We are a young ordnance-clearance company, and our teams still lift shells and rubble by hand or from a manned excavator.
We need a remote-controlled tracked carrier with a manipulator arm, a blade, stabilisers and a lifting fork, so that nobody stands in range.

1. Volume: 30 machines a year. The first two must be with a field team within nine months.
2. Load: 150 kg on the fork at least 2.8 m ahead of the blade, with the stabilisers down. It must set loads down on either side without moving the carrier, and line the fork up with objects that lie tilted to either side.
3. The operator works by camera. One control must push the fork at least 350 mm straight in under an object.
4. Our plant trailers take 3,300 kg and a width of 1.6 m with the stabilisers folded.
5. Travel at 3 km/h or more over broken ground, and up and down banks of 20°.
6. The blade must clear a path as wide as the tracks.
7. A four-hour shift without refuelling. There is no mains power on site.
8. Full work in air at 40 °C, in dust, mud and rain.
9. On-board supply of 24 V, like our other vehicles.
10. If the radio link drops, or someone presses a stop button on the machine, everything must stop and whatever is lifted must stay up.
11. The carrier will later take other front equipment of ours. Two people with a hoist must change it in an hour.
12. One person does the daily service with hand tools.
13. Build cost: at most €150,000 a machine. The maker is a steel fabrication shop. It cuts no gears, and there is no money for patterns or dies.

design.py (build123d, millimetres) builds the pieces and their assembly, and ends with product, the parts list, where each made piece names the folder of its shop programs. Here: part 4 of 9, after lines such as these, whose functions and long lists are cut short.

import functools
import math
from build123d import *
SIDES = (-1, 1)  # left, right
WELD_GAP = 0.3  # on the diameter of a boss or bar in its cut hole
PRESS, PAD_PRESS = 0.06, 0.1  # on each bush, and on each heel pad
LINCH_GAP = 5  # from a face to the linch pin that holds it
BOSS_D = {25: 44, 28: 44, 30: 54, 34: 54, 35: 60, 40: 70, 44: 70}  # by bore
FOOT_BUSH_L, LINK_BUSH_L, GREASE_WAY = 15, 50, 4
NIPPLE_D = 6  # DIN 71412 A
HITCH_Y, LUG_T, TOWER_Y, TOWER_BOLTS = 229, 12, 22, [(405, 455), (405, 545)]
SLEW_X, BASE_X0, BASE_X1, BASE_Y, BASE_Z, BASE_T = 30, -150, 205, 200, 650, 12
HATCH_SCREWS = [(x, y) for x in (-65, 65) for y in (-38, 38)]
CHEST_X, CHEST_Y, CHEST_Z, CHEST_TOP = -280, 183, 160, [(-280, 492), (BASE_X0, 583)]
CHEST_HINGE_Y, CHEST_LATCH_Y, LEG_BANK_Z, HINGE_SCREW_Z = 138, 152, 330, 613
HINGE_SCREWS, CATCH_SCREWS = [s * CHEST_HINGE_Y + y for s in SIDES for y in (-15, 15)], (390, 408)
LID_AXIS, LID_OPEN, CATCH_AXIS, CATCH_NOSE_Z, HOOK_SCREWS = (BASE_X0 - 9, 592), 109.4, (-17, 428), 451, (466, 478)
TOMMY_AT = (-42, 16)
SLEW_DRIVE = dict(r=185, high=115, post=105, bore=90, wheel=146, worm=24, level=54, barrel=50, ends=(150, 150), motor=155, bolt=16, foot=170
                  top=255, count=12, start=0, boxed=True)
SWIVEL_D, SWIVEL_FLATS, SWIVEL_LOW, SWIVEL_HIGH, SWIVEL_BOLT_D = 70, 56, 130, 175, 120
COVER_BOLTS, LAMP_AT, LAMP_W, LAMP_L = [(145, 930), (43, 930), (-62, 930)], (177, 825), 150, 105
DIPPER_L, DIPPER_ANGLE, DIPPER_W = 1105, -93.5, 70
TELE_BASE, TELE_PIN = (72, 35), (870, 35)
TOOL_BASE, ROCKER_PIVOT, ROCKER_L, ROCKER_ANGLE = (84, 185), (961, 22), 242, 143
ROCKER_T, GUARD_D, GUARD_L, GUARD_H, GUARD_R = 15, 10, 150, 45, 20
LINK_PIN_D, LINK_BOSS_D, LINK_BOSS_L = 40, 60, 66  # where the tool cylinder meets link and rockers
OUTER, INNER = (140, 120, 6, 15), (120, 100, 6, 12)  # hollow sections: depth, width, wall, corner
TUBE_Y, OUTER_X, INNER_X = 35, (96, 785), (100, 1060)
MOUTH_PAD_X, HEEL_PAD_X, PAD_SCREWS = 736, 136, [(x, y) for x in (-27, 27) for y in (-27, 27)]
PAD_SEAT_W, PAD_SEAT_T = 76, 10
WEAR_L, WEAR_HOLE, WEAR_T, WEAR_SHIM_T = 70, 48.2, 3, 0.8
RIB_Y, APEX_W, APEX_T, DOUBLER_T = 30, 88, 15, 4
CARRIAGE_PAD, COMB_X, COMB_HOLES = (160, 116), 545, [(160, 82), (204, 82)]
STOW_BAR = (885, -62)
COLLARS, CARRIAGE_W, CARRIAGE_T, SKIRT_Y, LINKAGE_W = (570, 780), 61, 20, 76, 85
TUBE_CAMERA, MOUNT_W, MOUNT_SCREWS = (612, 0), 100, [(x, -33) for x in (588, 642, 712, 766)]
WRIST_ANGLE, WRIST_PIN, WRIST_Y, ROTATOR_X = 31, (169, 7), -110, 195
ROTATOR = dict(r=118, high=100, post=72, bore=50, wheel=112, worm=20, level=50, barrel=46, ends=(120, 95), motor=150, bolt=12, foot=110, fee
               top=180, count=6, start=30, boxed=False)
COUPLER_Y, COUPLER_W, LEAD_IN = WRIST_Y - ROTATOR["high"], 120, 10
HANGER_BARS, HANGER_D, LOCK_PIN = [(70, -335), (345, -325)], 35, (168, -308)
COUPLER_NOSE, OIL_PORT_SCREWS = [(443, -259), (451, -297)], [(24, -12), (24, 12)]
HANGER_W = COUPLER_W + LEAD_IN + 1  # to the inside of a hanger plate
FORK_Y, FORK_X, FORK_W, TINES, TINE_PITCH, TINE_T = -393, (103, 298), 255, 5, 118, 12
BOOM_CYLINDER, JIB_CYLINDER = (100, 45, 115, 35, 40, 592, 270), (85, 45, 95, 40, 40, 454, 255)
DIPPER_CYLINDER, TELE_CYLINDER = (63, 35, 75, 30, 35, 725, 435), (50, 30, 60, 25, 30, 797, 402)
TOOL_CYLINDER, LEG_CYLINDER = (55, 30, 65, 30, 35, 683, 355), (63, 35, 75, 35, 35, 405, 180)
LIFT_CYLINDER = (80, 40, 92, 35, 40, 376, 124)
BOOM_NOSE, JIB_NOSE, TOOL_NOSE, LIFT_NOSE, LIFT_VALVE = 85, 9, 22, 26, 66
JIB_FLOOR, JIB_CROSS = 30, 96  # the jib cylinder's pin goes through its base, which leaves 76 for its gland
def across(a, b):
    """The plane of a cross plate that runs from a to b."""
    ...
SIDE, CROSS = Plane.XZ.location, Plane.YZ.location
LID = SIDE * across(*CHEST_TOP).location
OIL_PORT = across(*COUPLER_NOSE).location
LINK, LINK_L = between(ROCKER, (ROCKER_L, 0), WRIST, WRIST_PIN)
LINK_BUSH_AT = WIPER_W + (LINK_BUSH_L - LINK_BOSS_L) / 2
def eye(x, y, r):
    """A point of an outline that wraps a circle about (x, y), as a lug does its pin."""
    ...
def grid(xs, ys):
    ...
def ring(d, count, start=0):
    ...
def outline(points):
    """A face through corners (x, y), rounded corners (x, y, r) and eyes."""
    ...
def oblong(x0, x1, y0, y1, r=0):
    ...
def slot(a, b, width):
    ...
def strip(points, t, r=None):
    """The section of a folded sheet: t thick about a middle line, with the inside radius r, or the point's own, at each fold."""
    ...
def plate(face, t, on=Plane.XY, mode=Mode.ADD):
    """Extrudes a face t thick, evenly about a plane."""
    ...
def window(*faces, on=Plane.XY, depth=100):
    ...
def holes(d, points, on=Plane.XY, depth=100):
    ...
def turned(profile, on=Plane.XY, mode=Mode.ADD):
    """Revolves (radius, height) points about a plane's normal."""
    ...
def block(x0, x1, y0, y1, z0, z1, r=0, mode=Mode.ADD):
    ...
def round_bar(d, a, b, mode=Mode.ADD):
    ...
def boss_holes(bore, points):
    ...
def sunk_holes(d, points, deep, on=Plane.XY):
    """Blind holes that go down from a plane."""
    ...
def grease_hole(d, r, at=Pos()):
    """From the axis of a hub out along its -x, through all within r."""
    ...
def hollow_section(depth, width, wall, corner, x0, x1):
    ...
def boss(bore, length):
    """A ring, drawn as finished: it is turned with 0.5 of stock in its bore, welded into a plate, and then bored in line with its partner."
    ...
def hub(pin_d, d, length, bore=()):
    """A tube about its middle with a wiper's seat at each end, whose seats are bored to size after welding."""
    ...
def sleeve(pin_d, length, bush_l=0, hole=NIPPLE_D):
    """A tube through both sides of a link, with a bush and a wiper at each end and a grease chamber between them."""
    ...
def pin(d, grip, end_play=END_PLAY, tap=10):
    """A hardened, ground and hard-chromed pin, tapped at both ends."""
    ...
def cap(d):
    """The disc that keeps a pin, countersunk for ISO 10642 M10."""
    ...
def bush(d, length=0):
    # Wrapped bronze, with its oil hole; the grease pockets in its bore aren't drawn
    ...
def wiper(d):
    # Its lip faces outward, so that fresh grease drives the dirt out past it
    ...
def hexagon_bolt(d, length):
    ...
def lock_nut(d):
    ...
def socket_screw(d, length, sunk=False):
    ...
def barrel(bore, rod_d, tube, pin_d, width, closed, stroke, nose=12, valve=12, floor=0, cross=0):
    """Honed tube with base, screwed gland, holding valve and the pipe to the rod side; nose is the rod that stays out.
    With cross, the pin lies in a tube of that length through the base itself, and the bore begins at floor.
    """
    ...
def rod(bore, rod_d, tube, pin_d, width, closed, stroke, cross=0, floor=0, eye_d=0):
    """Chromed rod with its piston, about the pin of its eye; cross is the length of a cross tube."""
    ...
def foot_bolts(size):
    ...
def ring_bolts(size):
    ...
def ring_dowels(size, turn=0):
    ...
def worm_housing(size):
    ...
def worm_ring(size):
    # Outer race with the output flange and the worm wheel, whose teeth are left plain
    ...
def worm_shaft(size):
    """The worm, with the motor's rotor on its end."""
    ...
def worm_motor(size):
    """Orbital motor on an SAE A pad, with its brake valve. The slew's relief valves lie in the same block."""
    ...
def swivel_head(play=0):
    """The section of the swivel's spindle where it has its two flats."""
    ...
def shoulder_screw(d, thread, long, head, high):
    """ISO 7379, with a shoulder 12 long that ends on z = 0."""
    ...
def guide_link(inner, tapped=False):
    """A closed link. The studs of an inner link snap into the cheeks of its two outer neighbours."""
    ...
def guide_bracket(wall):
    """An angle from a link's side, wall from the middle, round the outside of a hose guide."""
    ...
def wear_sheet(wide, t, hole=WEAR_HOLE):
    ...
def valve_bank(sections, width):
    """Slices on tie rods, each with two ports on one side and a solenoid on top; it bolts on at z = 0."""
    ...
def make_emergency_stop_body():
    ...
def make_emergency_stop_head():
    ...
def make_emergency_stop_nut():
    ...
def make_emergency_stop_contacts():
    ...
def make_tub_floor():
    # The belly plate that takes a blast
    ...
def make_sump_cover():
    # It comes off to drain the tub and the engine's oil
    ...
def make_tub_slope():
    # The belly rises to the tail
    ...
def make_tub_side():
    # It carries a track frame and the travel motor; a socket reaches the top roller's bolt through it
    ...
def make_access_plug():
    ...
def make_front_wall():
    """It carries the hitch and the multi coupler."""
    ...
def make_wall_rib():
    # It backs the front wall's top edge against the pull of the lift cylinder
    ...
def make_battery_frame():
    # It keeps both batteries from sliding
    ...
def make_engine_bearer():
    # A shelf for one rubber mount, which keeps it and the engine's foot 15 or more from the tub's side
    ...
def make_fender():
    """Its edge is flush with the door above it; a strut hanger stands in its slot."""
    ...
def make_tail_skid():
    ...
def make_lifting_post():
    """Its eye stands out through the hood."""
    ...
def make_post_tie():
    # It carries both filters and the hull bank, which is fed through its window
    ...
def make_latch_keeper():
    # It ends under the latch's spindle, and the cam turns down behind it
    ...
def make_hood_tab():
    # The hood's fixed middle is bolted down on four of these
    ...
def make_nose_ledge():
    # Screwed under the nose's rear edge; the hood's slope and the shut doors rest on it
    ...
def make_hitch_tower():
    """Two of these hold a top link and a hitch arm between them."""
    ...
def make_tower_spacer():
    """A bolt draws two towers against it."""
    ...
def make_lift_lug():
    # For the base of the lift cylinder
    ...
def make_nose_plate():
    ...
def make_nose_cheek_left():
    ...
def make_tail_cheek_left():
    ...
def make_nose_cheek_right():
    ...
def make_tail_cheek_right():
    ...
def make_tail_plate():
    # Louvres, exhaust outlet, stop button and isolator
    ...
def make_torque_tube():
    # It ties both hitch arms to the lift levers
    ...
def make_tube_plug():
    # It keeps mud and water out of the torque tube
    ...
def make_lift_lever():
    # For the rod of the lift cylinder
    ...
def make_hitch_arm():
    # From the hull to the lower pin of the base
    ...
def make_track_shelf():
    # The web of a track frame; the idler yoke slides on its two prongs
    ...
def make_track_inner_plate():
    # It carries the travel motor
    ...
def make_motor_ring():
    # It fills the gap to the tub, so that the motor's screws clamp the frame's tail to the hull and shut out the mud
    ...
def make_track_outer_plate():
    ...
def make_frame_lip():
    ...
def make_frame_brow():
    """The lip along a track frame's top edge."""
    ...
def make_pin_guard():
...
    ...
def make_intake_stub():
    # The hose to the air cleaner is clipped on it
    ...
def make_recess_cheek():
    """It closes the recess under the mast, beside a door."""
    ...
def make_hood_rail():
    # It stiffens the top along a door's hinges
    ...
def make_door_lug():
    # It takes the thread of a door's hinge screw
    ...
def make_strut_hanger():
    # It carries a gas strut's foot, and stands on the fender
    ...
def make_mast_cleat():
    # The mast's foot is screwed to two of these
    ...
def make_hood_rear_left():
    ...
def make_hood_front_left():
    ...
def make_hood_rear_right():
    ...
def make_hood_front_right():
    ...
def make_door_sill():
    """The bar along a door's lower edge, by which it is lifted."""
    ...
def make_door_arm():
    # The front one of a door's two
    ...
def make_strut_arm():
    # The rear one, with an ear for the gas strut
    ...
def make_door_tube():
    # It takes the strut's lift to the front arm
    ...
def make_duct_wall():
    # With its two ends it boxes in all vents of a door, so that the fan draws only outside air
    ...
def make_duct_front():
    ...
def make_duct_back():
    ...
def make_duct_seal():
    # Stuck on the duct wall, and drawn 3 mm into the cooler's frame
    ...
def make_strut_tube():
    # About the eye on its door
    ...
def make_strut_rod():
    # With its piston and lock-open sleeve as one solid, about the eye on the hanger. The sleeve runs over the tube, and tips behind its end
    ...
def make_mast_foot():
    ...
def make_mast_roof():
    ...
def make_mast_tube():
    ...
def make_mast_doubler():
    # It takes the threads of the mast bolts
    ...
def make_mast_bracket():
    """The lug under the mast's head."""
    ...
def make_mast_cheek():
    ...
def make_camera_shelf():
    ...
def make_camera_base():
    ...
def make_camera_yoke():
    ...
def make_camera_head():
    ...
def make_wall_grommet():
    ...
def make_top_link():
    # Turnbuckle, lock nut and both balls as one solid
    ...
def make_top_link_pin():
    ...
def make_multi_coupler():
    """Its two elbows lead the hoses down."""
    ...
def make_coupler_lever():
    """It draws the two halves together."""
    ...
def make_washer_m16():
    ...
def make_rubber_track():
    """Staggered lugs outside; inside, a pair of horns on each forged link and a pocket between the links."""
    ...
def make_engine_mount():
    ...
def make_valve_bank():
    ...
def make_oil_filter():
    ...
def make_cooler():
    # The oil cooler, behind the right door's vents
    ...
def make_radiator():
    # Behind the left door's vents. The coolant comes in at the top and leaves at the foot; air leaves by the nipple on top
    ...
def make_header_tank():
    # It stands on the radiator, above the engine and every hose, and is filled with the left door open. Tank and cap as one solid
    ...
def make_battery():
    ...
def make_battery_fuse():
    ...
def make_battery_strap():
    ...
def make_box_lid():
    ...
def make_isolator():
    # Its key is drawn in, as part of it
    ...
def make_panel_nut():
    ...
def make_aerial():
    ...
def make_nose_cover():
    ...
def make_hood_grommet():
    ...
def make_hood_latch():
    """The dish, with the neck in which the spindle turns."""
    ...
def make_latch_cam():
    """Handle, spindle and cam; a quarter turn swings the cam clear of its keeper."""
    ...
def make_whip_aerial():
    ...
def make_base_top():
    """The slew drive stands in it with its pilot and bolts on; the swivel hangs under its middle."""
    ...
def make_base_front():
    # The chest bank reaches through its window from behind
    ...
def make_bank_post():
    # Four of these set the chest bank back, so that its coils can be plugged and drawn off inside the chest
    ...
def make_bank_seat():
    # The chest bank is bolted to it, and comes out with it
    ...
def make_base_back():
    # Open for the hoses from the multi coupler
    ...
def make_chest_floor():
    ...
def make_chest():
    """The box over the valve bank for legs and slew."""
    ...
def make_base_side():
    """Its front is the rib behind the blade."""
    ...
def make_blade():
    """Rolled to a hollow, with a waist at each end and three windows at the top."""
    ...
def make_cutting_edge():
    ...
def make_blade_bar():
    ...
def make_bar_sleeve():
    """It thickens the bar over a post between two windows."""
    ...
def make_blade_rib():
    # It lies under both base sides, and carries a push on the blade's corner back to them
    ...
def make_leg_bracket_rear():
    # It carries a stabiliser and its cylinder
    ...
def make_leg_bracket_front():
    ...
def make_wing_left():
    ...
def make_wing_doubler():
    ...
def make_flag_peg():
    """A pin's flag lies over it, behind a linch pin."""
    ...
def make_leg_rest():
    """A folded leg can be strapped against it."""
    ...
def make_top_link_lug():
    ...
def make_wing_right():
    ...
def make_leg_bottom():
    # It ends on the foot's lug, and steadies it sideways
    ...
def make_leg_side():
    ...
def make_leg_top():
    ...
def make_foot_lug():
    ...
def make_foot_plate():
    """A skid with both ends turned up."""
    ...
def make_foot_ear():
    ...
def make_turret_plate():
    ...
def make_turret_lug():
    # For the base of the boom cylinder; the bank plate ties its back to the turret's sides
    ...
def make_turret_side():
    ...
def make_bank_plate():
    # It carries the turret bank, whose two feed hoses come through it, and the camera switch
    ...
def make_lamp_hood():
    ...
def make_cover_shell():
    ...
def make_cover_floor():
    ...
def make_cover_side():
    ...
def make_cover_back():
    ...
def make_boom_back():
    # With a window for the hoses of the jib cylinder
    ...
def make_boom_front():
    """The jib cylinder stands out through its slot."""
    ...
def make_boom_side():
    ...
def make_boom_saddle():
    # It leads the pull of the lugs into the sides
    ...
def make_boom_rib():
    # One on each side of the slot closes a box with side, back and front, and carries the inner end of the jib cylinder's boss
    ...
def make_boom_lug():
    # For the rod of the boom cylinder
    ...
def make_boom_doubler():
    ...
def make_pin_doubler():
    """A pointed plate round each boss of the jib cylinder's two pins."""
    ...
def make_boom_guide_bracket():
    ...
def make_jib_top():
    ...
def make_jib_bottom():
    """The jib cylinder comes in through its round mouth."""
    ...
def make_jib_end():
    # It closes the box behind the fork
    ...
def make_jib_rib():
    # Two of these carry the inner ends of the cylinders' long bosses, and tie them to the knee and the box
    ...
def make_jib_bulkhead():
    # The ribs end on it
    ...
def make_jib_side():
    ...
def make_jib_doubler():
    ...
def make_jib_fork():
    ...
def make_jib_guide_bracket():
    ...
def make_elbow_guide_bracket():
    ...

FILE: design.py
def make_dipper_collar():
    """Open at the front, where the carriage and its skirts pass."""
    with BuildPart() as piece:
        d, w = OUTER[0] / 2 + 0.2, OUTER[1] / 2 + 0.2
        tip = SKIRT_Y - TUBE_Y - 2
        plate([(tip, -w), (tip, -w - 28, 5), (5, -MOUNT_W), (-d - 22, -MOUNT_W, 8), (-d - 22, MOUNT_W, 8), (5, MOUNT_W), (tip, w + 28, 5), (tip, w), (-d, w, OUTER[3]), (-d, -w, OUTER[3])], 10, Plane.YZ)
    return piece.part


def make_mount_rail():
    # A mount plate is screwed to it, and comes off to reach the pad behind
    with BuildPart() as piece:
        plate(oblong(COLLARS[0] + 5, COLLARS[1] - 5, -48, -18), 10)
        holes(6, MOUNT_SCREWS)
    return piece.part


def make_dipper_guide_bracket():
    return guide_bracket(DIPPER_W)


def make_slide_tube():
    """It runs on pads in the dipper tube, with the telescope cylinder inside."""
    with BuildPart() as piece:
        hollow_section(*INNER, *INNER_X)
        boss_holes(25, [(TELE_PIN[0], 0), (ROCKER_PIVOT[0], ROCKER_PIVOT[1] - TUBE_Y)])
        for on in (Plane.XY, Plane.XZ):
            holes(24, [(HEEL_PAD_X, 0)], on, 200)
    return piece.part


def make_slide_cheek():
    with BuildPart() as piece:
        front = TUBE_Y + INNER[0] / 2
        plate([(800, -42, 10), eye(DIPPER_L, 0, 42), (1045, 88, 20), (960, 88), (940, front), (800, front)], 10)
        boss_holes(25, [TELE_PIN, ROCKER_PIVOT])
        boss_holes(30, [(DIPPER_L, 0)])
    return piece.part


def make_stowing_lug():
    with BuildPart() as piece:
        x, back = STOW_BAR[0], TUBE_Y - INNER[0] / 2
        plate([(x - 45, back), (x + 45, back), eye(*STOW_BAR, 20)], 10)
        holes(20 + WELD_GAP, [STOW_BAR])
    return piece.part


def make_stowing_bar():
    with BuildPart() as piece:
        round_bar(20, (-75, 0, 0), (75, 0, 0))
    return piece.part


def make_carriage_seat():
    with BuildPart() as piece:
        plate(oblong(800, 940, -CARRIAGE_W, CARRIAGE_W, 5), 8, Plane.XZ.offset(-TUBE_Y - INNER[0] / 2 - 4))
    return piece.part


def make_carriage_side():
    """It rides up the front of the dipper and carries the tool cylinder."""
    with BuildPart() as piece:
        seat = TUBE_Y + INNER[0] / 2 + 8
        plate([eye(*TOOL_BASE, 38), (100, 107), (796, 107), (802, seat), (938, seat), (900, 134, 20), (715, 134, 40), (590, 205, 60)], CARRIAGE_T)
        boss_holes(30, [TOOL_BASE])
    return piece.part


def make_carriage_skirt():
    """It runs beside the dipper tube, and doubles a carriage side where that is shallow."""
    with BuildPart() as piece:
        plate([(580, 110, 5), (660, SKIRT_Y, 60), (940, SKIRT_Y, 10), (940, 104, 5), (870, 127, 60), (580, 127, 5)], CARRIAGE_T)
    return piece.part


def make_carriage_web():
    # It holds the pad on which the carriage's top end rides
    with BuildPart() as piece:
        plate(oblong(-40, 120, CARRIAGE_T - CARRIAGE_W, CARRIAGE_W - CARRIAGE_T), PAD_SEAT_T, Plane.XY.offset(PAD_SEAT_T / 2))
        holes(48.4, [(0, 0)])
        holes(8, PAD_SCREWS)
    return piece.part


def make_carriage_guide_bracket():
    return guide_bracket(CARRIAGE_W)


def make_hose_comb():
    with BuildPart() as piece:
        plate(oblong(140, 224, 0, 42, 5), 6, Plane.YZ)
        holes(22.3, [(y, z - CARRIAGE_W) for y, z in COMB_HOLES], Plane.YZ)
    return piece.part


def make_heel_pad():
    # A wear plate is pressed on its head. The presses only keep both on the slide until the dipper tube shuts them in
    with BuildPart() as piece:
        top, head = WEAR_T + WEAR_SHIM_T, (WEAR_HOLE + PAD_PRESS) / 2
        turned([(0, -5), (11.5, -5), (12 + PAD_PRESS / 2, -4), (12 + PAD_PRESS / 2, 0), (head, 0), (head, top - 1), (head - 1, top), (0, top)])
    return piece.part


def make_wear_plate():
    # It reaches into the dipper tube's corners, so that it can't turn and bears where both tubes are stiff; a pad stands in its hole
    return wear_sheet(OUTER[1] - 2 * OUTER[3] + 3.5, WEAR_T)


def make_side_wear_plate():
    return wear_sheet(OUTER[0] - 2 * OUTER[3] + 3.5, WEAR_T)


def make_wear_shim():
    # Thicker or thinner sheets set the slide's play
    return wear_sheet(INNER[1] - 2 * INNER[3], WEAR_SHIM_T, 49)


def make_bulkhead_union():
    with BuildPart() as piece:
        turned([(6.3, -70), (9.5, -70), (9.5, -20), (11, -20), (11, 0), (10, 0), (10, 60), (6.3, 60)])
        plate(ring(27, 6), 12, Plane.XY.offset(6))
        holes(12.6, [(0, 0)])
    return piece.part


def make_bulkhead_nut():
    with BuildPart() as piece:
        plate(ring(31, 6), 8, Plane.XY.offset(-4))
        holes(22, [(0, 0)])
    return piece.part


def make_slide_pad():
    # It keeps a wear plate in the dipper's mouth, takes up the play, and is changed from outside
    with BuildPart() as piece:
        turned([(0, -9.8), (22.9, -9.8), (23.9, -8.8), (23.9, PAD_SEAT_T - 1), (0, PAD_SEAT_T - 1)])
    return piece.part


def make_pad_shim():
    # Thicker or thinner discs set the slide's play
    with BuildPart() as piece:
        round_bar(48, (0, 0, -1), (0, 0, 0))
    return piece.part


def make_pad_cover():
    with BuildPart() as piece:
        half = PAD_SEAT_W / 2
        plate(oblong(-half, half, -half, half, 6), PAD_SEAT_T, Plane.XY.offset(PAD_SEAT_T / 2))
        holes(9, PAD_SCREWS)
    return piece.part


def make_mount_plate():
    """It takes a camera, a rangefinder or a disruptor."""
    with BuildPart() as piece:
        x0, x1 = COLLARS[0] - 5, COLLARS[1] + 5
        plate(oblong(x0, x1, -48, 38, 5), 8)
        holes(6.6, grid((588, 606, 624, 642, 712, 730, 748, 766), (-33, 23)))
        window(slot((668, -5), (692, -5), 26))
        holes(8, [TUBE_CAMERA])
    return piece.part


def make_tube_camera():
    with BuildPart() as piece:
        plate([eye(0, 0, 18), eye(45, 0, 18)], 10, Plane.XY.offset(5))
        round_bar(28, (45, 0, 10), (45, 0, 100))
        turned([(0, 24), (26, 24), (33, 30), (33, 265), (29, 265), (29, 240), (0, 240)], Plane(CROSS * Pos(0, 110)))
        holes(9, [(0, 0)])
    return piece.part


# ---------------------------------------------------------------- Tool linkage, wrist and fork
def make_link_web():
    with BuildPart() as piece:
        plate(oblong(42, LINK_L - 36, -63, 63), 8, Plane.XZ.offset(-22))
        window(slot((74, 0), (100, 0), 36), on=Plane.XZ)
    return piece.part


def make_link_side():
    with BuildPart() as piece:
        plate([eye(0, 0, 38), (LINK_L / 2, -22, 200), eye(LINK_L, 0, 38), (LINK_L / 2, 28, 200)], LUG_T)
        holes(LINK_BOSS_D, [(0, 0)])
        boss_holes(34, [(LINK_L, 0)])
    return piece.part


def make_wrist_plate():
    """The rotator bolts on below."""
    with BuildPart() as piece:
        plate(oblong(-125, 125, -LINKAGE_W - 15, LINKAGE_W + 15, 10), 15, Plane.XY.offset(-7.5))
        holes(13.5, foot_bolts(ROTATOR))
        holes(ROTATOR["pilot"], [(0, 0)])
    return piece.part


def make_wrist_cheek():
    with BuildPart() as piece:
        y = WRIST_Y + 15
        plate([eye(0, 0, 40), (80, y), (275, y), (250, -50, 30), eye(*WRIST_PIN, 38)], 15)
        holes(30, [(0, 0), WRIST_PIN])
        window([(48, -10, 5), (66, -50, 5), (150, -50, 5), (125, -10, 5)])
    return piece.part


def make_coupler_plate():
    # It bolts to the ring of the rotator
    with BuildPart() as piece:
        plate(oblong(-120, 120, 15 - COUPLER_W, COUPLER_W - 15), 15, Plane.XY.offset(7.5))
        holes(13.5, ring_bolts(ROTATOR))
        holes(10, ring_dowels(ROTATOR))
        holes(60, [(0, 0)])
    return piece.part


def make_coupler_side():
    """Two claws, open to the front, take the tool's hanger bars."""
    with BuildPart() as piece:
        (xa, ya), (xb, yb), low = *HANGER_BARS, FORK_Y + 2
        plate([(30, COUPLER_Y, 10), (397, COUPLER_Y, 15), (446, -258, 15), (455, -299, 5), (xb + 20, yb + 18), (xb + 20, yb - 40, 5), (300, low, 10), (xa + 72, low, 5), (xa + 72, ya + 18, 10), (xa + 18, ya + 18), (xa + 18, ya - 42, 5), (30, ya - 42, 15)], 15)
        window(*[slot(p, (p[0] + 25, p[1]), HANGER_D + 1) for p in HANGER_BARS])
        holes(26, [LOCK_PIN])
        holes(22, [(392, -280)])
    return piece.part


def make_coupler_hood():
    with BuildPart() as piece:
        plate(strip([(ROTATOR_X + 120, COUPLER_Y - 3), (396, COUPLER_Y - 3), *COUPLER_NOSE], 6), 2 * COUPLER_W - 30)
        holes(6.6, OIL_PORT_SCREWS, Plane(OIL_PORT), 30)
    return piece.part


def make_coupler_back():
    with BuildPart() as piece:
        plate(strip([(40, COUPLER_Y - 4), (40, -305)], 10), 2 * COUPLER_W - 30)
    return piece.part


def make_fork_plate():
    with BuildPart() as piece:
        plate(oblong(*FORK_X, -FORK_W, FORK_W, 10), 15, Plane.XZ.offset(7.5 - FORK_Y))
    return piece.part

def make_tine():
    with BuildPart() as piece:
        y = FORK_Y - 15
        plate([(FORK_X[0] + 9, y), (FORK_X[1] - 2, y), (316, -790, 420), (470, -970, 3), (463, -981, 3), (205, -880, 260), (208, y - 30, 80), (FORK_X[0] + 9, y - 14, 4)], TINE_T)
    return piece.part


def make_tine_web():
    """Its lower end is cut to a swallowtail."""
    with BuildPart() as piece:
        top, foot, half = (214, FORK_Y - 15.6), (250, -665), (TINE_PITCH - TINE_T) / 2
        long = math.dist(top, foot)
        plate([(0, -half), (long, -half), (long, 5 - half), (long - 85, 0, 5), (long, half - 5), (long, half), (0, half)], 8, across(top, foot))
    return piece.part


def make_hanger_plate():
    """Two of these carry the bars and take the lock pin, whose holes are wide enough to leave the fork's weight on the claws."""
    with BuildPart() as piece:
        rear, front = HANGER_BARS
        plate([(FORK_X[0], FORK_Y), (FORK_X[1], FORK_Y), eye(*front, 42), (262, -345, 20), eye(*LOCK_PIN, 30), eye(*rear, 42)], 15)
        holes(HANGER_D + WELD_GAP, HANGER_BARS)
        holes(26, [LOCK_PIN])
    return piece.part


def make_hanger_bar():
    with BuildPart() as piece:
        round_bar(HANGER_D, (-HANGER_W - 13, 0, 0), (HANGER_W + 13, 0, 0))
    return piece.part


def make_bar_cone():
    # It leads the coupler's claws to the middle of a hanger bar
    with BuildPart() as piece:
        r = (HANGER_D + 1) / 2
        turned([(r, 0), (38, 0), (38, 1), (r + 2, LEAD_IN), (r, LEAD_IN)])
    return piece.part


def make_rotator_housing():
    return worm_housing(ROTATOR)


def make_rotator_motor():
    return worm_motor(ROTATOR)


def make_rotary_union():
    # Its lower half turns with the tool; it is drawn as one solid
    with BuildPart() as piece:
        round_bar(ROTATOR["bore"], (0, 0, -45), (0, 0, ROTATOR["high"] + 20))
    return piece.part


def make_rotator_worm():
    return worm_shaft(ROTATOR)


def make_rotator_ring():
    return worm_ring(ROTATOR)


def make_tool_oil_port():
    with BuildPart() as piece:
        block(10, 38, -75, 75, -30, -3, 4)
        sunk_holes(6, OIL_PORT_SCREWS, 14, Plane.XY.offset(-3))
    return piece.part


# ---------------------------------------------------------------- The attachment, put together
def make_chest_lid():
    with BuildPart() as piece:
        (x0, z0), (x1, z1) = CHEST_TOP
        plate(strip([(x0 - 3, z0 - 52), (x0 - 3, z0 + 0.34), (x1 - 3, z1 + 0.34)], 4), 2 * CHEST_Y + 4, Plane.XZ)
        holes(6.6, [(120, y) for y in HINGE_SCREWS], Plane(LID), 20)
        holes(4, grid((-CHEST_LATCH_Y, CHEST_LATCH_Y), HOOK_SCREWS), Plane.YZ.offset(CHEST_X), 20)
    return piece.part


def make_lid_hinge():
    """The fixed leaf of a torque hinge, with the outer knuckles and the pin."""
    with BuildPart() as piece:
        x, z = LID_AXIS
        block(BASE_X0 - 6, BASE_X0, -25, 25, z + 9, 625)
        for s in SIDES:
            plate([eye(x, z, 7), (BASE_X0, z - 2), (BASE_X0, z + 10), (BASE_X0 - 6, z + 10)], 14.8, Plane.XZ.offset(s * 17.6))
        round_bar(6, (x, -20, z), (x, 20, z))
        holes(6.6, [(y + CHEST_HINGE_Y, HINGE_SCREW_Z) for y in HINGE_SCREWS[:2]], Plane.YZ.offset(BASE_X0), 20)
    return piece.part


def make_hinge_leaf():
    """The leaf on the lid, whose knuckle grips the pin."""
    with BuildPart() as piece:
        x, z = LID_AXIS
        plate(oblong(105, 147, -25, 25, 4), 6, Plane(LID).offset(7))
        plate(oblong(140, 153, -10, 10), 6, Plane(LID).offset(7))
        round_bar(14, (x, -10, z), (x, 10, z))
        holes(6.05, [LID_AXIS], Plane.XZ)
        holes(6.6, [(120, y + CHEST_HINGE_Y) for y in HINGE_SCREWS[:2]], Plane(LID), 40)
    return piece.part


def make_lid_catch():
    """The base of a toggle latch, with the lever's pin."""
    with BuildPart() as piece:
        x, z = CATCH_AXIS
        block(-4, 0, -12.5, 12.5, 382, z + 6)
        for s in SIDES:
            plate([(-3, z - 12), (-3, z + 5), eye(x, z, 5)], 3.3, Plane.XZ.offset(s * 10.85))
        round_bar(4, (x, -11, z), (x, 11, z))
        holes(4.5, [(0, z) for z in CATCH_SCREWS], Plane.YZ, 20)
    return piece.part


def make_catch_lever():
    # Lever and bail as one solid, over the hook's nose
    with BuildPart() as piece:
        top = CATCH_NOSE_Z + 6
        plate([eye(*CATCH_AXIS, 5), (-10, 436), (-10, top), (-14, top), (-24, top + 5), (-25, top + 2), (-15, top - 3), (-15, 438)], 18, Plane.XZ)
        window(oblong(-6.5, 6.5, CATCH_NOSE_Z - 11, CATCH_NOSE_Z + 0.05), on=Plane.YZ)
        holes(4.05, [CATCH_AXIS], Plane.XZ)
    return piece.part


def make_catch_hook():
    with BuildPart() as piece:
        block(-9, -5, -9, 9, CATCH_NOSE_Z - 6, HOOK_SCREWS[1] + 6)
        block(-16, -9, -6, 6, CATCH_NOSE_Z - 5, CATCH_NOSE_Z)
        holes(4.5, [(0, z) for z in HOOK_SCREWS], Plane.YZ, 20)
    return piece.part


def make_wing_hatch():
    with BuildPart() as piece:
        plate(oblong(-76, 76, -49, 49, 8), 4, Plane.XY.offset(2))
        holes(6.6, HATCH_SCREWS)
        holes(6, [TOMMY_AT])
    return piece.part


def make_tommy_bar():
    """It turns the top links, and is stowed on the left hatch."""
    with BuildPart() as piece:
        plate([eye(0, 0, 16), (25, -8, 30), eye(120, 0, 8), (25, 8, 30)], 5, Plane.XY.offset(2.5))
        holes(6.6, [(0, 0)])
    return piece.part


def make_slew_housing():
    return worm_housing(SLEW_DRIVE)


def make_slew_motor():
    return worm_motor(SLEW_DRIVE)


def make_slew_worm():
    return worm_shaft(SLEW_DRIVE)


def make_slew_ring():
    return worm_ring(SLEW_DRIVE)


def make_swivel_body():
    # It stands still under the base's top. Its two oil galleries, their seals and the slip ring aren't drawn
    r = SWIVEL_D / 2 + 0.05
    with BuildPart() as piece:
        turned([(0, -SWIVEL_LOW), (47, -SWIVEL_LOW), (50, 3 - SWIVEL_LOW), (50, -12), (70, -12), (70, 0), (r, 0), (r, -19.95), (r + 5, -19.95), (r + 5, -30.05), (r, -30.05),
                (r, 20 - SWIVEL_LOW), (0, 20 - SWIVEL_LOW)])
        holes(9, ring(SWIVEL_BOLT_D, 4, 45))
    return piece.part


def make_swivel_spindle():
    # It rises through the slew drive and turns with the turret; hoses and leads leave from its top
    r, neck = SWIVEL_D / 2, SWIVEL_HIGH - 50
    with BuildPart() as piece:
        turned([(0, 20.2 - SWIVEL_LOW), (r, 20.2 - SWIVEL_LOW), (r, -30), (r + 5, -30), (r + 5, -20), (r, -20), (r, neck), (0, neck)])
        plate(swivel_head(), 50, Plane.XY.offset(neck + 25))
        chamfer(piece.edges().group_by(Axis.Z)[-1], 1)
    return piece.part


def make_arm_valve_bank():
    return valve_bank(8, 330)


def make_work_lamp():
    with BuildPart() as piece:
        plate(oblong(-36.6, 37, -36.6, 36.6, 6), 70, Plane.YZ.offset(LAMP_L - 50))
        sunk_holes(54, [(0, 0)], 4, Plane.YZ.offset(LAMP_L - 15))
        sunk_holes(6, [(LAMP_L - 60, 0)], 12, Plane.XZ.offset(-25))
    return piece.part


def make_rocker():
    with BuildPart() as piece:
        plate([eye(0, 0, 31), (ROCKER_L / 2, -27, 300), eye(ROCKER_L, 0, 38), (ROCKER_L / 2, 27, 300)], ROCKER_T)
        holes(25, [(0, 0)])
        holes(LINK_PIN_D, [(ROCKER_L, 0)])
    return piece.part


def make_rocker_guard():
    """The bow of round bar on the outside of the left rocker."""
    with BuildPart() as piece:
        with BuildLine(Plane.XZ):
            FilletPolyline((-GUARD_L / 2, 0), (-GUARD_L / 2, GUARD_H), (GUARD_L / 2, GUARD_H), (GUARD_L / 2, 0), radius=GUARD_R)
        with BuildSketch(), Locations((-GUARD_L / 2, 0)):
            Circle(GUARD_D / 2)
        sweep()
    return piece.part


def make_guide_end_link():
    return guide_link(inner=False, tapped=True)


def make_guide_inner_link():
    return guide_link(inner=True)


def make_guide_outer_link():
    return guide_link(inner=False)


# ---------------------------------------------------------------- Bosses, pins and standard parts
def make_boss_28x30():
    # One bush between two wipers; the grease comes through the hitch arm
    with BuildPart() as piece:
        hub(25, BOSS_D[28], 30)
        grease_hole(GREASE_WAY, BOSS_D[28] / 2)
    return piece.part


def make_bush_25():
    return bush(25)


def make_bush_25x15():
    return bush(25, FOOT_BUSH_L)


def make_bush_40x50():
    return bush(40, LINK_BUSH_L)


def make_wiper_25():
    return wiper(25)


def make_wiper_30():
    return wiper(30)


def make_wiper_40():
    return wiper(40)


def make_grease_nipple():
    with BuildPart() as piece:
        turned([(0, -5.5), (NIPPLE_D / 2, -5.5), (NIPPLE_D / 2, 3), (2.2, 5), (3.2, 8), (2, 10.5), (0, 10.5)])
        plate(ring(7 / math.cos(math.pi / 6), 6), 3, Plane.XY.offset(1.5))
    return piece.part


def make_boss_25x18():
    return boss(25, 18)


def make_bolt_m16x40():
    return hexagon_bolt(16, 40)


def make_bolt_m12x25():
    return hexagon_bolt(12, 25)


def make_sleeve_25x189():
    return sleeve(25, 189)


def make_screw_m10x35():
    return socket_screw(10, 35)


def make_bolt_m12x40():
    return hexagon_bolt(12, 40)


def make_pin_25x226():
    return pin(25, 226)


def make_cap_38():
    return cap(38)


def make_cap_screw():
    return socket_screw(10, 25, sunk=True)


def make_screw_m12x70():
    return socket_screw(12, 70)


def make_hinge_screw():
    return shoulder_screw(12, 10, 16, 18, 8)


def make_strut_screw():
    return shoulder_screw(8, 6, 11, 13, 5.5)


def make_nut_m20():
    with BuildPart() as piece:
        extrude(outline(ring(30 / math.cos(math.pi / 6), 6)), 18, dir=(0, 0, 1))
        holes(20, [(0, 0)])
    return piece.part


def make_bolt_m12x75():
    return hexagon_bolt(12, 75)


def make_nut_m12():
    return lock_nut(12)


def make_screw_m4x8():
    return socket_screw(4, 8)


def make_screw_m3x6():
    return socket_screw(3, 6)


def make_screw_m6x16():
    return socket_screw(6, 16)


def make_pin_25x56():
    return pin(25, 56)


def make_cap_44():
    return cap(44)


def make_screw_m8x25():
    return socket_screw(8, 25)


def make_bolt_m8x16():
    return hexagon_bolt(8, 16)


def make_bolt_m10x25():
    return hexagon_bolt(10, 25)


def make_bolt_m8x20():
    return hexagon_bolt(8, 20)


def make_bolt_m10x16():
    return hexagon_bolt(10, 16)


def make_screw_m8x16():
    return socket_screw(8, 16)


def make_bolt_m10x210():
    return hexagon_bolt(10, 210)


def make_screw_m5x12():
    return socket_screw(5, 12)


def make_nut_m8():
    return lock_nut(8)


def make_bolt_m8x25():
    return hexagon_bolt(8, 25)


def make_boss_25x33():
    return boss(25, 33)


def make_boss_30x20():
    return boss(30, 20)


def make_boss_35x50():
    return boss(35, 50)


def make_boss_25x115():
    return boss(25, 115)


def make_sleeve_30x106():
    return sleeve(30, 106)


def make_boss_35x35():
    return boss(35, 35)


def make_sleeve_25x44():
    return sleeve(25, 44, FOOT_BUSH_L, GREASE_WAY)


def make_bush_30():
    return bush(30)


def make_pin_25x66():
    return pin(25, 66)


def make_boss_40x36():
    return boss(40, 36)


def make_bolt_m6x10():
    return hexagon_bolt(6, 10)


def make_sleeve_40x300():
    return sleeve(40, 300)


def make_boss_40x20():
    return boss(40, 20)


def make_boss_40x51():
    return boss(40, 51)


def make_bush_40():
    return bush(40)


def make_sleeve_40x159():
    return sleeve(40, 159)


def make_boss_40x58():
    return boss(40, 58)


def make_boss_30x60():
    return boss(30, 60)


def make_boss_30x26():
    return boss(30, 26)


def make_sleeve_40x143():
    return sleeve(40, 143)


def make_boss_25x56():
    return boss(25, 56)


def make_sleeve_30x169():
    return sleeve(30, 169)


def make_sleeve_25x169():
    return sleeve(25, 169)


def make_boss_25x46():
    return boss(25, 46)


def make_boss_30x45():
    return boss(30, 45)


def make_pin_25x124():
    return pin(25, 124)


def make_pin_25x144():
    return pin(25, 144)


def make_boss_44x66():
    # Its long bush begins beside the rod's eye, and reaches under the link's side
    with BuildPart() as piece:
        hub(LINK_PIN_D, LINK_BOSS_D, LINK_BOSS_L)
        grease_hole(NIPPLE_D, LINK_BOSS_D / 2, Pos(0, 0, LINK_BUSH_AT))
    return piece.part


def make_screw_m12x40():
    return socket_screw(12, 40)


def make_screw_m6x20():
    return socket_screw(6, 20)


def make_nut_m6():
    return lock_nut(6)


def make_pin_35x137():
    return pin(35, 137)


def make_cap_54():
    return cap(54)


def make_pin_30x148():
    return pin(30, 148)


def make_pin_35x107():
    return pin(35, 107)


def make_bolt_m6x12():
    return hexagon_bolt(6, 12)


def make_screw_m16x45():
    return socket_screw(16, 45)


def make_dowel_10x30():
    with BuildPart() as piece:
        turned([(0, 0), (4.5, 0), (5, 1), (5, 29), (4.5, 30), (0, 30)])
    return piece.part


def make_screw_m8x20():
    return socket_screw(8, 20)


def make_screw_m6x12():
    return socket_screw(6, 12)


def make_pin_35x72():
    return pin(35, 72)


def make_pin_35x88():
    return pin(35, 88)


def make_pin_40x374():
    return pin(40, 374)


def make_pin_40x200():
    return pin(40, 200)


def make_pin_40x158():
    return pin(40, 158)


def make_pin_40x184():
    return pin(40, 184)


def make_pin_30x157():
    return pin(30, 157)


def make_pin_30x142():
    return pin(30, 142)


def make_pin_30x127():
    return pin(30, 127)


def make_pin_25x200():
    return pin(25, 200)


def make_pin_30x200():
    return pin(30, 200)


def make_pin_25x292():
    """The tool's lock: a pull knob at one end, a taper and the hole for a linch pin at the other."""
    half = HANGER_W + 15
    with BuildPart() as piece:
        turned([(0, -half - 34), (6, -half - 34), (12.5, -half - 14), (12.5, half), (18, half), (18, half + 6), (8, half + 6, 3),
                (8, half + 34, 3), (25, half + 34, 4), (25, half + 46, 6), (0, half + 46)])
        holes(6.5, [(0, -half - LINCH_GAP)], Plane.XZ)
    return piece.part


def make_linch_pin():
    # It lies across a shaft along z; its sprung ring snaps over the shaft's end
    with BuildPart() as piece:
        round_bar(6, (0, 14, 0), (0, -20, 0))
        block(-5, 5, 12.6, 22, -4.5, 6.5, 2)
        window(oblong(-6, 6, 14.8, 19.3), on=Plane.XY.offset(8), depth=10)
    return piece.part


def make_linch_ring():
    with BuildPart() as piece:
        with Locations((0, 1.5, 4.7)):
            Torus(16, 1.7)
    return piece.part


def make_pin_25x180():
    return pin(25, 180)


def make_pin_25x77():
    return pin(25, 77)


# ---------------------------------------------------------------- Cylinders
def make_lift_barrel():
    return barrel(*LIFT_CYLINDER, LIFT_NOSE, LIFT_VALVE)


def make_lift_rod():
    return rod(*LIFT_CYLINDER)


def make_telescope_barrel():
    return barrel(*TELE_CYLINDER)


def make_telescope_rod():
    return rod(*TELE_CYLINDER)


def make_leg_barrel():
    return barrel(*LEG_CYLINDER)


def make_leg_rod():
    return rod(*LEG_CYLINDER)


def make_boom_barrel():
    return barrel(*BOOM_CYLINDER, BOOM_NOSE)


def make_boom_rod():
    return rod(*BOOM_CYLINDER)


def make_jib_barrel():
    return barrel(*JIB_CYLINDER, JIB_NOSE, floor=JIB_FLOOR, cross=JIB_CROSS)


def make_jib_rod():
    return rod(*JIB_CYLINDER, floor=JIB_FLOOR)


def make_dipper_barrel():
    return barrel(*DIPPER_CYLINDER)


def make_dipper_rod():
    return rod(*DIPPER_CYLINDER, APEX_W)


def make_tool_barrel():
    return barrel(*TOOL_CYLINDER, TOOL_NOSE)


def make_tool_rod():
    return rod(*TOOL_CYLINDER, eye_d=LINK_PIN_D)


if __name__ == "__main__":
    tub_floor = make_tub_floor()
    tub_slope = make_tub_slope()
    tub_side = make_tub_side()
    front_wall = make_front_wall()
    wall_rib = make_wall_rib()
    battery_frame = make_battery_frame()
    lead_clamp = make_lead_clamp()
    engine_bearer = make_engine_bearer()
    fender = make_fender()
    tail_skid = make_tail_skid()
    lifting_post = make_lifting_post()
    post_tie = make_post_tie()
    latch_keeper = make_latch_keeper()
    hood_tab = make_hood_tab()
    hitch_tower = make_hitch_tower()
    tower_spacer = make_tower_spacer()
    bolt_m12x75 = make_bolt_m12x75()
    nut_m12 = make_nut_m12()
    lift_lug = make_lift_lug()
    nose_plate = make_nose_plate()
    nose_cheek_left = make_nose_cheek_left()
    tail_cheek_left = make_tail_cheek_left()
    nose_cheek_right = make_nose_cheek_right()
    tail_cheek_right = make_tail_cheek_right()
    tail_plate = make_tail_plate()
    torque_tube = make_torque_tube()
    tube_plug = make_tube_plug()
    lift_lever = make_lift_lever()
    hitch_arm = make_hitch_arm()
    boss_28x30 = make_boss_28x30()
    bush_25 = make_bush_25()
    wiper_25 = make_wiper_25()
    wiper_30 = make_wiper_30()
    wiper_40 = make_wiper_40()
    grease_nipple = make_grease_nipple()
    track_shelf = make_track_shelf()
    track_inner_plate = make_track_inner_plate()
    motor_ring = make_motor_ring()
    track_outer_plate = make_track_outer_plate()
    frame_lip = make_frame_lip()
    frame_brow = make_frame_brow()
    pin_guard = make_pin_guard()
    roller_spacer = make_roller_spacer()
    spring_abutment = make_spring_abutment()
    spring_cover = make_spring_cover()
    yoke_keeper = make_yoke_keeper()
    boss_25x18 = make_boss_25x18()
    frame_pad = make_frame_pad()
    lashing_ring = make_lashing_ring()
    yoke_back = make_yoke_back()
    yoke_side = make_yoke_side()
    idler = make_idler()
    idler_axle = make_idler_axle()
    axle_dowel = make_axle_dowel()
    track_tensioner = make_track_tensioner()
    bolt_m16x40 = make_bolt_m16x40()
    bolt_m12x25 = make_bolt_m12x25()
    sleeve_25x189 = make_sleeve_25x189()
    bogie_plate = make_bogie_plate()
    roller = make_roller()
    axle = make_axle()
    travel_motor = make_travel_motor()
    travel_hub = make_travel_hub()
    sprocket = make_sprocket()
    screw_m10x35 = make_screw_m10x35()
    nut_m20 = make_nut_m20()
    grease_valve = make_grease_valve()
    bolt_m12x40 = make_bolt_m12x40()
    pin_25x226 = make_pin_25x226()
    cap_38 = make_cap_38()
    cap_screw = make_cap_screw()
    screw_m12x70 = make_screw_m12x70()
    engine = make_engine()
    starter = make_starter()
    alternator = make_alternator()
    air_cleaner = make_air_cleaner()
    silencer = make_silencer()
    fuel_filter = make_fuel_filter()
    pump_stack = make_pump_stack()
    tank_bottom = make_tank_bottom()
    tank_end = make_tank_end()
    tank_baffle = make_tank_baffle()
    pickup_pipe = make_pickup_pipe()
    return_pipe = make_return_pipe()
    tank_front_left = make_tank_front_left()
    tank_top = make_tank_top()
    small_stub = make_small_stub()
    filler = make_filler()
    tank_drain = make_tank_drain()
    tank_front_right = make_tank_front_right()
    suction_stub = make_suction_stub()
    return_stub = make_return_stub()
    drain_stub = make_drain_stub()
    control_deck = make_control_deck()
    box_plate = make_box_plate()
    box_side = make_box_side()
    box_end = make_box_end()
    box_gland_plate = make_box_gland_plate()
    box_rim = make_box_rim()
    lid_stop = make_lid_stop()
    lid_gasket = make_lid_gasket()
    cable_gland = make_cable_gland()
    gland_nut = make_gland_nut()
    machine_controller = make_machine_controller()
    radio_receiver = make_radio_receiver()
    video_transmitter = make_video_transmitter()
    fuse_box = make_fuse_box()
    screw_m4x8 = make_screw_m4x8()
    standoff = make_standoff()
    stop_relay_board = make_stop_relay_board()
    screw_m3x6 = make_screw_m3x6()
    hood_top = make_hood_top()
    hood_slope = make_hood_slope()
    intake_box = make_intake_box()
    intake_floor = make_intake_floor()
    intake_stub = make_intake_stub()
    recess_cheek = make_recess_cheek()
    hood_rail = make_hood_rail()
    door_lug = make_door_lug()
    strut_hanger = make_strut_hanger()
    mast_cleat = make_mast_cleat()
    nose_ledge = make_nose_ledge()
    screw_m6x12 = make_screw_m6x12()
    bolt_m10x16 = make_bolt_m10x16()
    hood_rear_left = make_hood_rear_left()
    hood_front_left = make_hood_front_left()
    hood_rear_right = make_hood_rear_right()
    hood_front_right = make_hood_front_right()
    door_sill = make_door_sill()
    door_arm = make_door_arm()
    strut_arm = make_strut_arm()
    door_tube = make_door_tube()
    duct_wall = make_duct_wall()
    duct_front = make_duct_front()
    duct_back = make_duct_back()
    duct_seal = make_duct_seal()
    hinge_screw = make_hinge_screw()
    strut_tube = make_strut_tube()
    strut_rod = make_strut_rod()
    strut_screw = make_strut_screw()
    mast_foot = make_mast_foot()
    mast_roof = make_mast_roof()
    screw_m6x16 = make_screw_m6x16()
    mast_tube = make_mast_tube()
    mast_doubler = make_mast_doubler()
    mast_bracket = make_mast_bracket()
    mast_cheek = make_mast_cheek()
    camera_shelf = make_camera_shelf()
    camera_base = make_camera_base()
    camera_yoke = make_camera_yoke()
    camera_head = make_camera_head()
    wall_grommet = make_wall_grommet()
    pin_25x56 = make_pin_25x56()
    lift_barrel = make_lift_barrel()
    lift_rod = make_lift_rod()
    cap_44 = make_cap_44()
    top_link = make_top_link()
    top_link_pin = make_top_link_pin()
    linch_pin = make_linch_pin()
    linch_ring = make_linch_ring()
    multi_coupler = make_multi_coupler()
    coupler_lever = make_coupler_lever()
    screw_m8x25 = make_screw_m8x25()
    washer_m16 = make_washer_m16()
    rubber_track = make_rubber_track()
    access_plug = make_access_plug()
    sump_cover = make_sump_cover()
    bolt_m10x25 = make_bolt_m10x25()
    engine_mount = make_engine_mount()
    bolt_m8x16 = make_bolt_m8x16()
    valve_bank_part = make_valve_bank()
    bolt_m8x20 = make_bolt_m8x20()
    oil_filter = make_oil_filter()
    cooler = make_cooler()
    radiator = make_radiator()
    header_tank = make_header_tank()
    screw_m8x16 = make_screw_m8x16()
    battery = make_battery()
    battery_fuse = make_battery_fuse()
    battery_strap = make_battery_strap()
    bolt_m10x210 = make_bolt_m10x210()
    box_lid = make_box_lid()
    screw_m5x12 = make_screw_m5x12()
    emergency_stop_body = make_emergency_stop_body()
    emergency_stop_head = make_emergency_stop_head()
    emergency_stop_nut = make_emergency_stop_nut()
    emergency_stop_contacts = make_emergency_stop_contacts()
    isolator = make_isolator()
    panel_nut = make_panel_nut()
    aerial = make_aerial()
    nut_m8 = make_nut_m8()
    nose_cover = make_nose_cover()
    hood_grommet = make_hood_grommet()
    hood_latch = make_hood_latch()
    latch_cam = make_latch_cam()
    bolt_m8x25 = make_bolt_m8x25()

    whip_aerial = make_whip_aerial()
    base_top = make_base_top()
    base_front = make_base_front()
    bank_post = make_bank_post()
    bank_seat = make_bank_seat()
    base_back = make_base_back()
    chest_floor = make_chest_floor()
    chest = make_chest()
    base_side = make_base_side()
    boss_25x33 = make_boss_25x33()
    blade = make_blade()
    cutting_edge = make_cutting_edge()
    blade_bar = make_blade_bar()
    bar_sleeve = make_bar_sleeve()
    blade_rib = make_blade_rib()
    leg_bracket_rear = make_leg_bracket_rear()
    leg_bracket_front = make_leg_bracket_front()
    boss_30x20 = make_boss_30x20()
    boss_35x50 = make_boss_35x50()
    wing_left = make_wing_left()
    boss_25x115 = make_boss_25x115()
    wing_doubler = make_wing_doubler()
    leg_rest = make_leg_rest()
    top_link_lug = make_top_link_lug()
    wing_right = make_wing_right()
    flag_peg = make_flag_peg()
    leg_bottom = make_leg_bottom()
    leg_side = make_leg_side()
    sleeve_30x106 = make_sleeve_30x106()
    boss_35x35 = make_boss_35x35()
    leg_top = make_leg_top()
    foot_lug = make_foot_lug()
    sleeve_25x44 = make_sleeve_25x44()
    foot_plate = make_foot_plate()
    foot_ear = make_foot_ear()
    bush_30 = make_bush_30()
    bush_25x15 = make_bush_25x15()
    pin_25x66 = make_pin_25x66()
    turret_plate = make_turret_plate()
    turret_lug = make_turret_lug()
    turret_side = make_turret_side()
    boss_40x36 = make_boss_40x36()
    bank_plate = make_bank_plate()
    lamp_hood = make_lamp_hood()
    cover_shell = make_cover_shell()
    cover_floor = make_cover_floor()
    cover_side = make_cover_side()
    cover_back = make_cover_back()
    bolt_m6x10 = make_bolt_m6x10()
    boom_back = make_boom_back()
    boom_front = make_boom_front()
    boom_side = make_boom_side()
    sleeve_40x300 = make_sleeve_40x300()
    boss_40x20 = make_boss_40x20()
    boss_40x51 = make_boss_40x51()
    boom_saddle = make_boom_saddle()
    boom_rib = make_boom_rib()
    boom_lug = make_boom_lug()
    boom_doubler = make_boom_doubler()
    pin_doubler = make_pin_doubler()
    boom_guide_bracket = make_boom_guide_bracket()
    bush_40 = make_bush_40()
    jib_top = make_jib_top()
    jib_bottom = make_jib_bottom()
    jib_end = make_jib_end()
    jib_rib = make_jib_rib()
    jib_bulkhead = make_jib_bulkhead()
    jib_side = make_jib_side()
    jib_doubler = make_jib_doubler()
    sleeve_40x159 = make_sleeve_40x159()
    boss_40x58 = make_boss_40x58()
    boss_30x60 = make_boss_30x60()
    jib_fork = make_jib_fork()
    jib_guide_bracket = make_jib_guide_bracket()
    elbow_guide_bracket = make_elbow_guide_bracket()
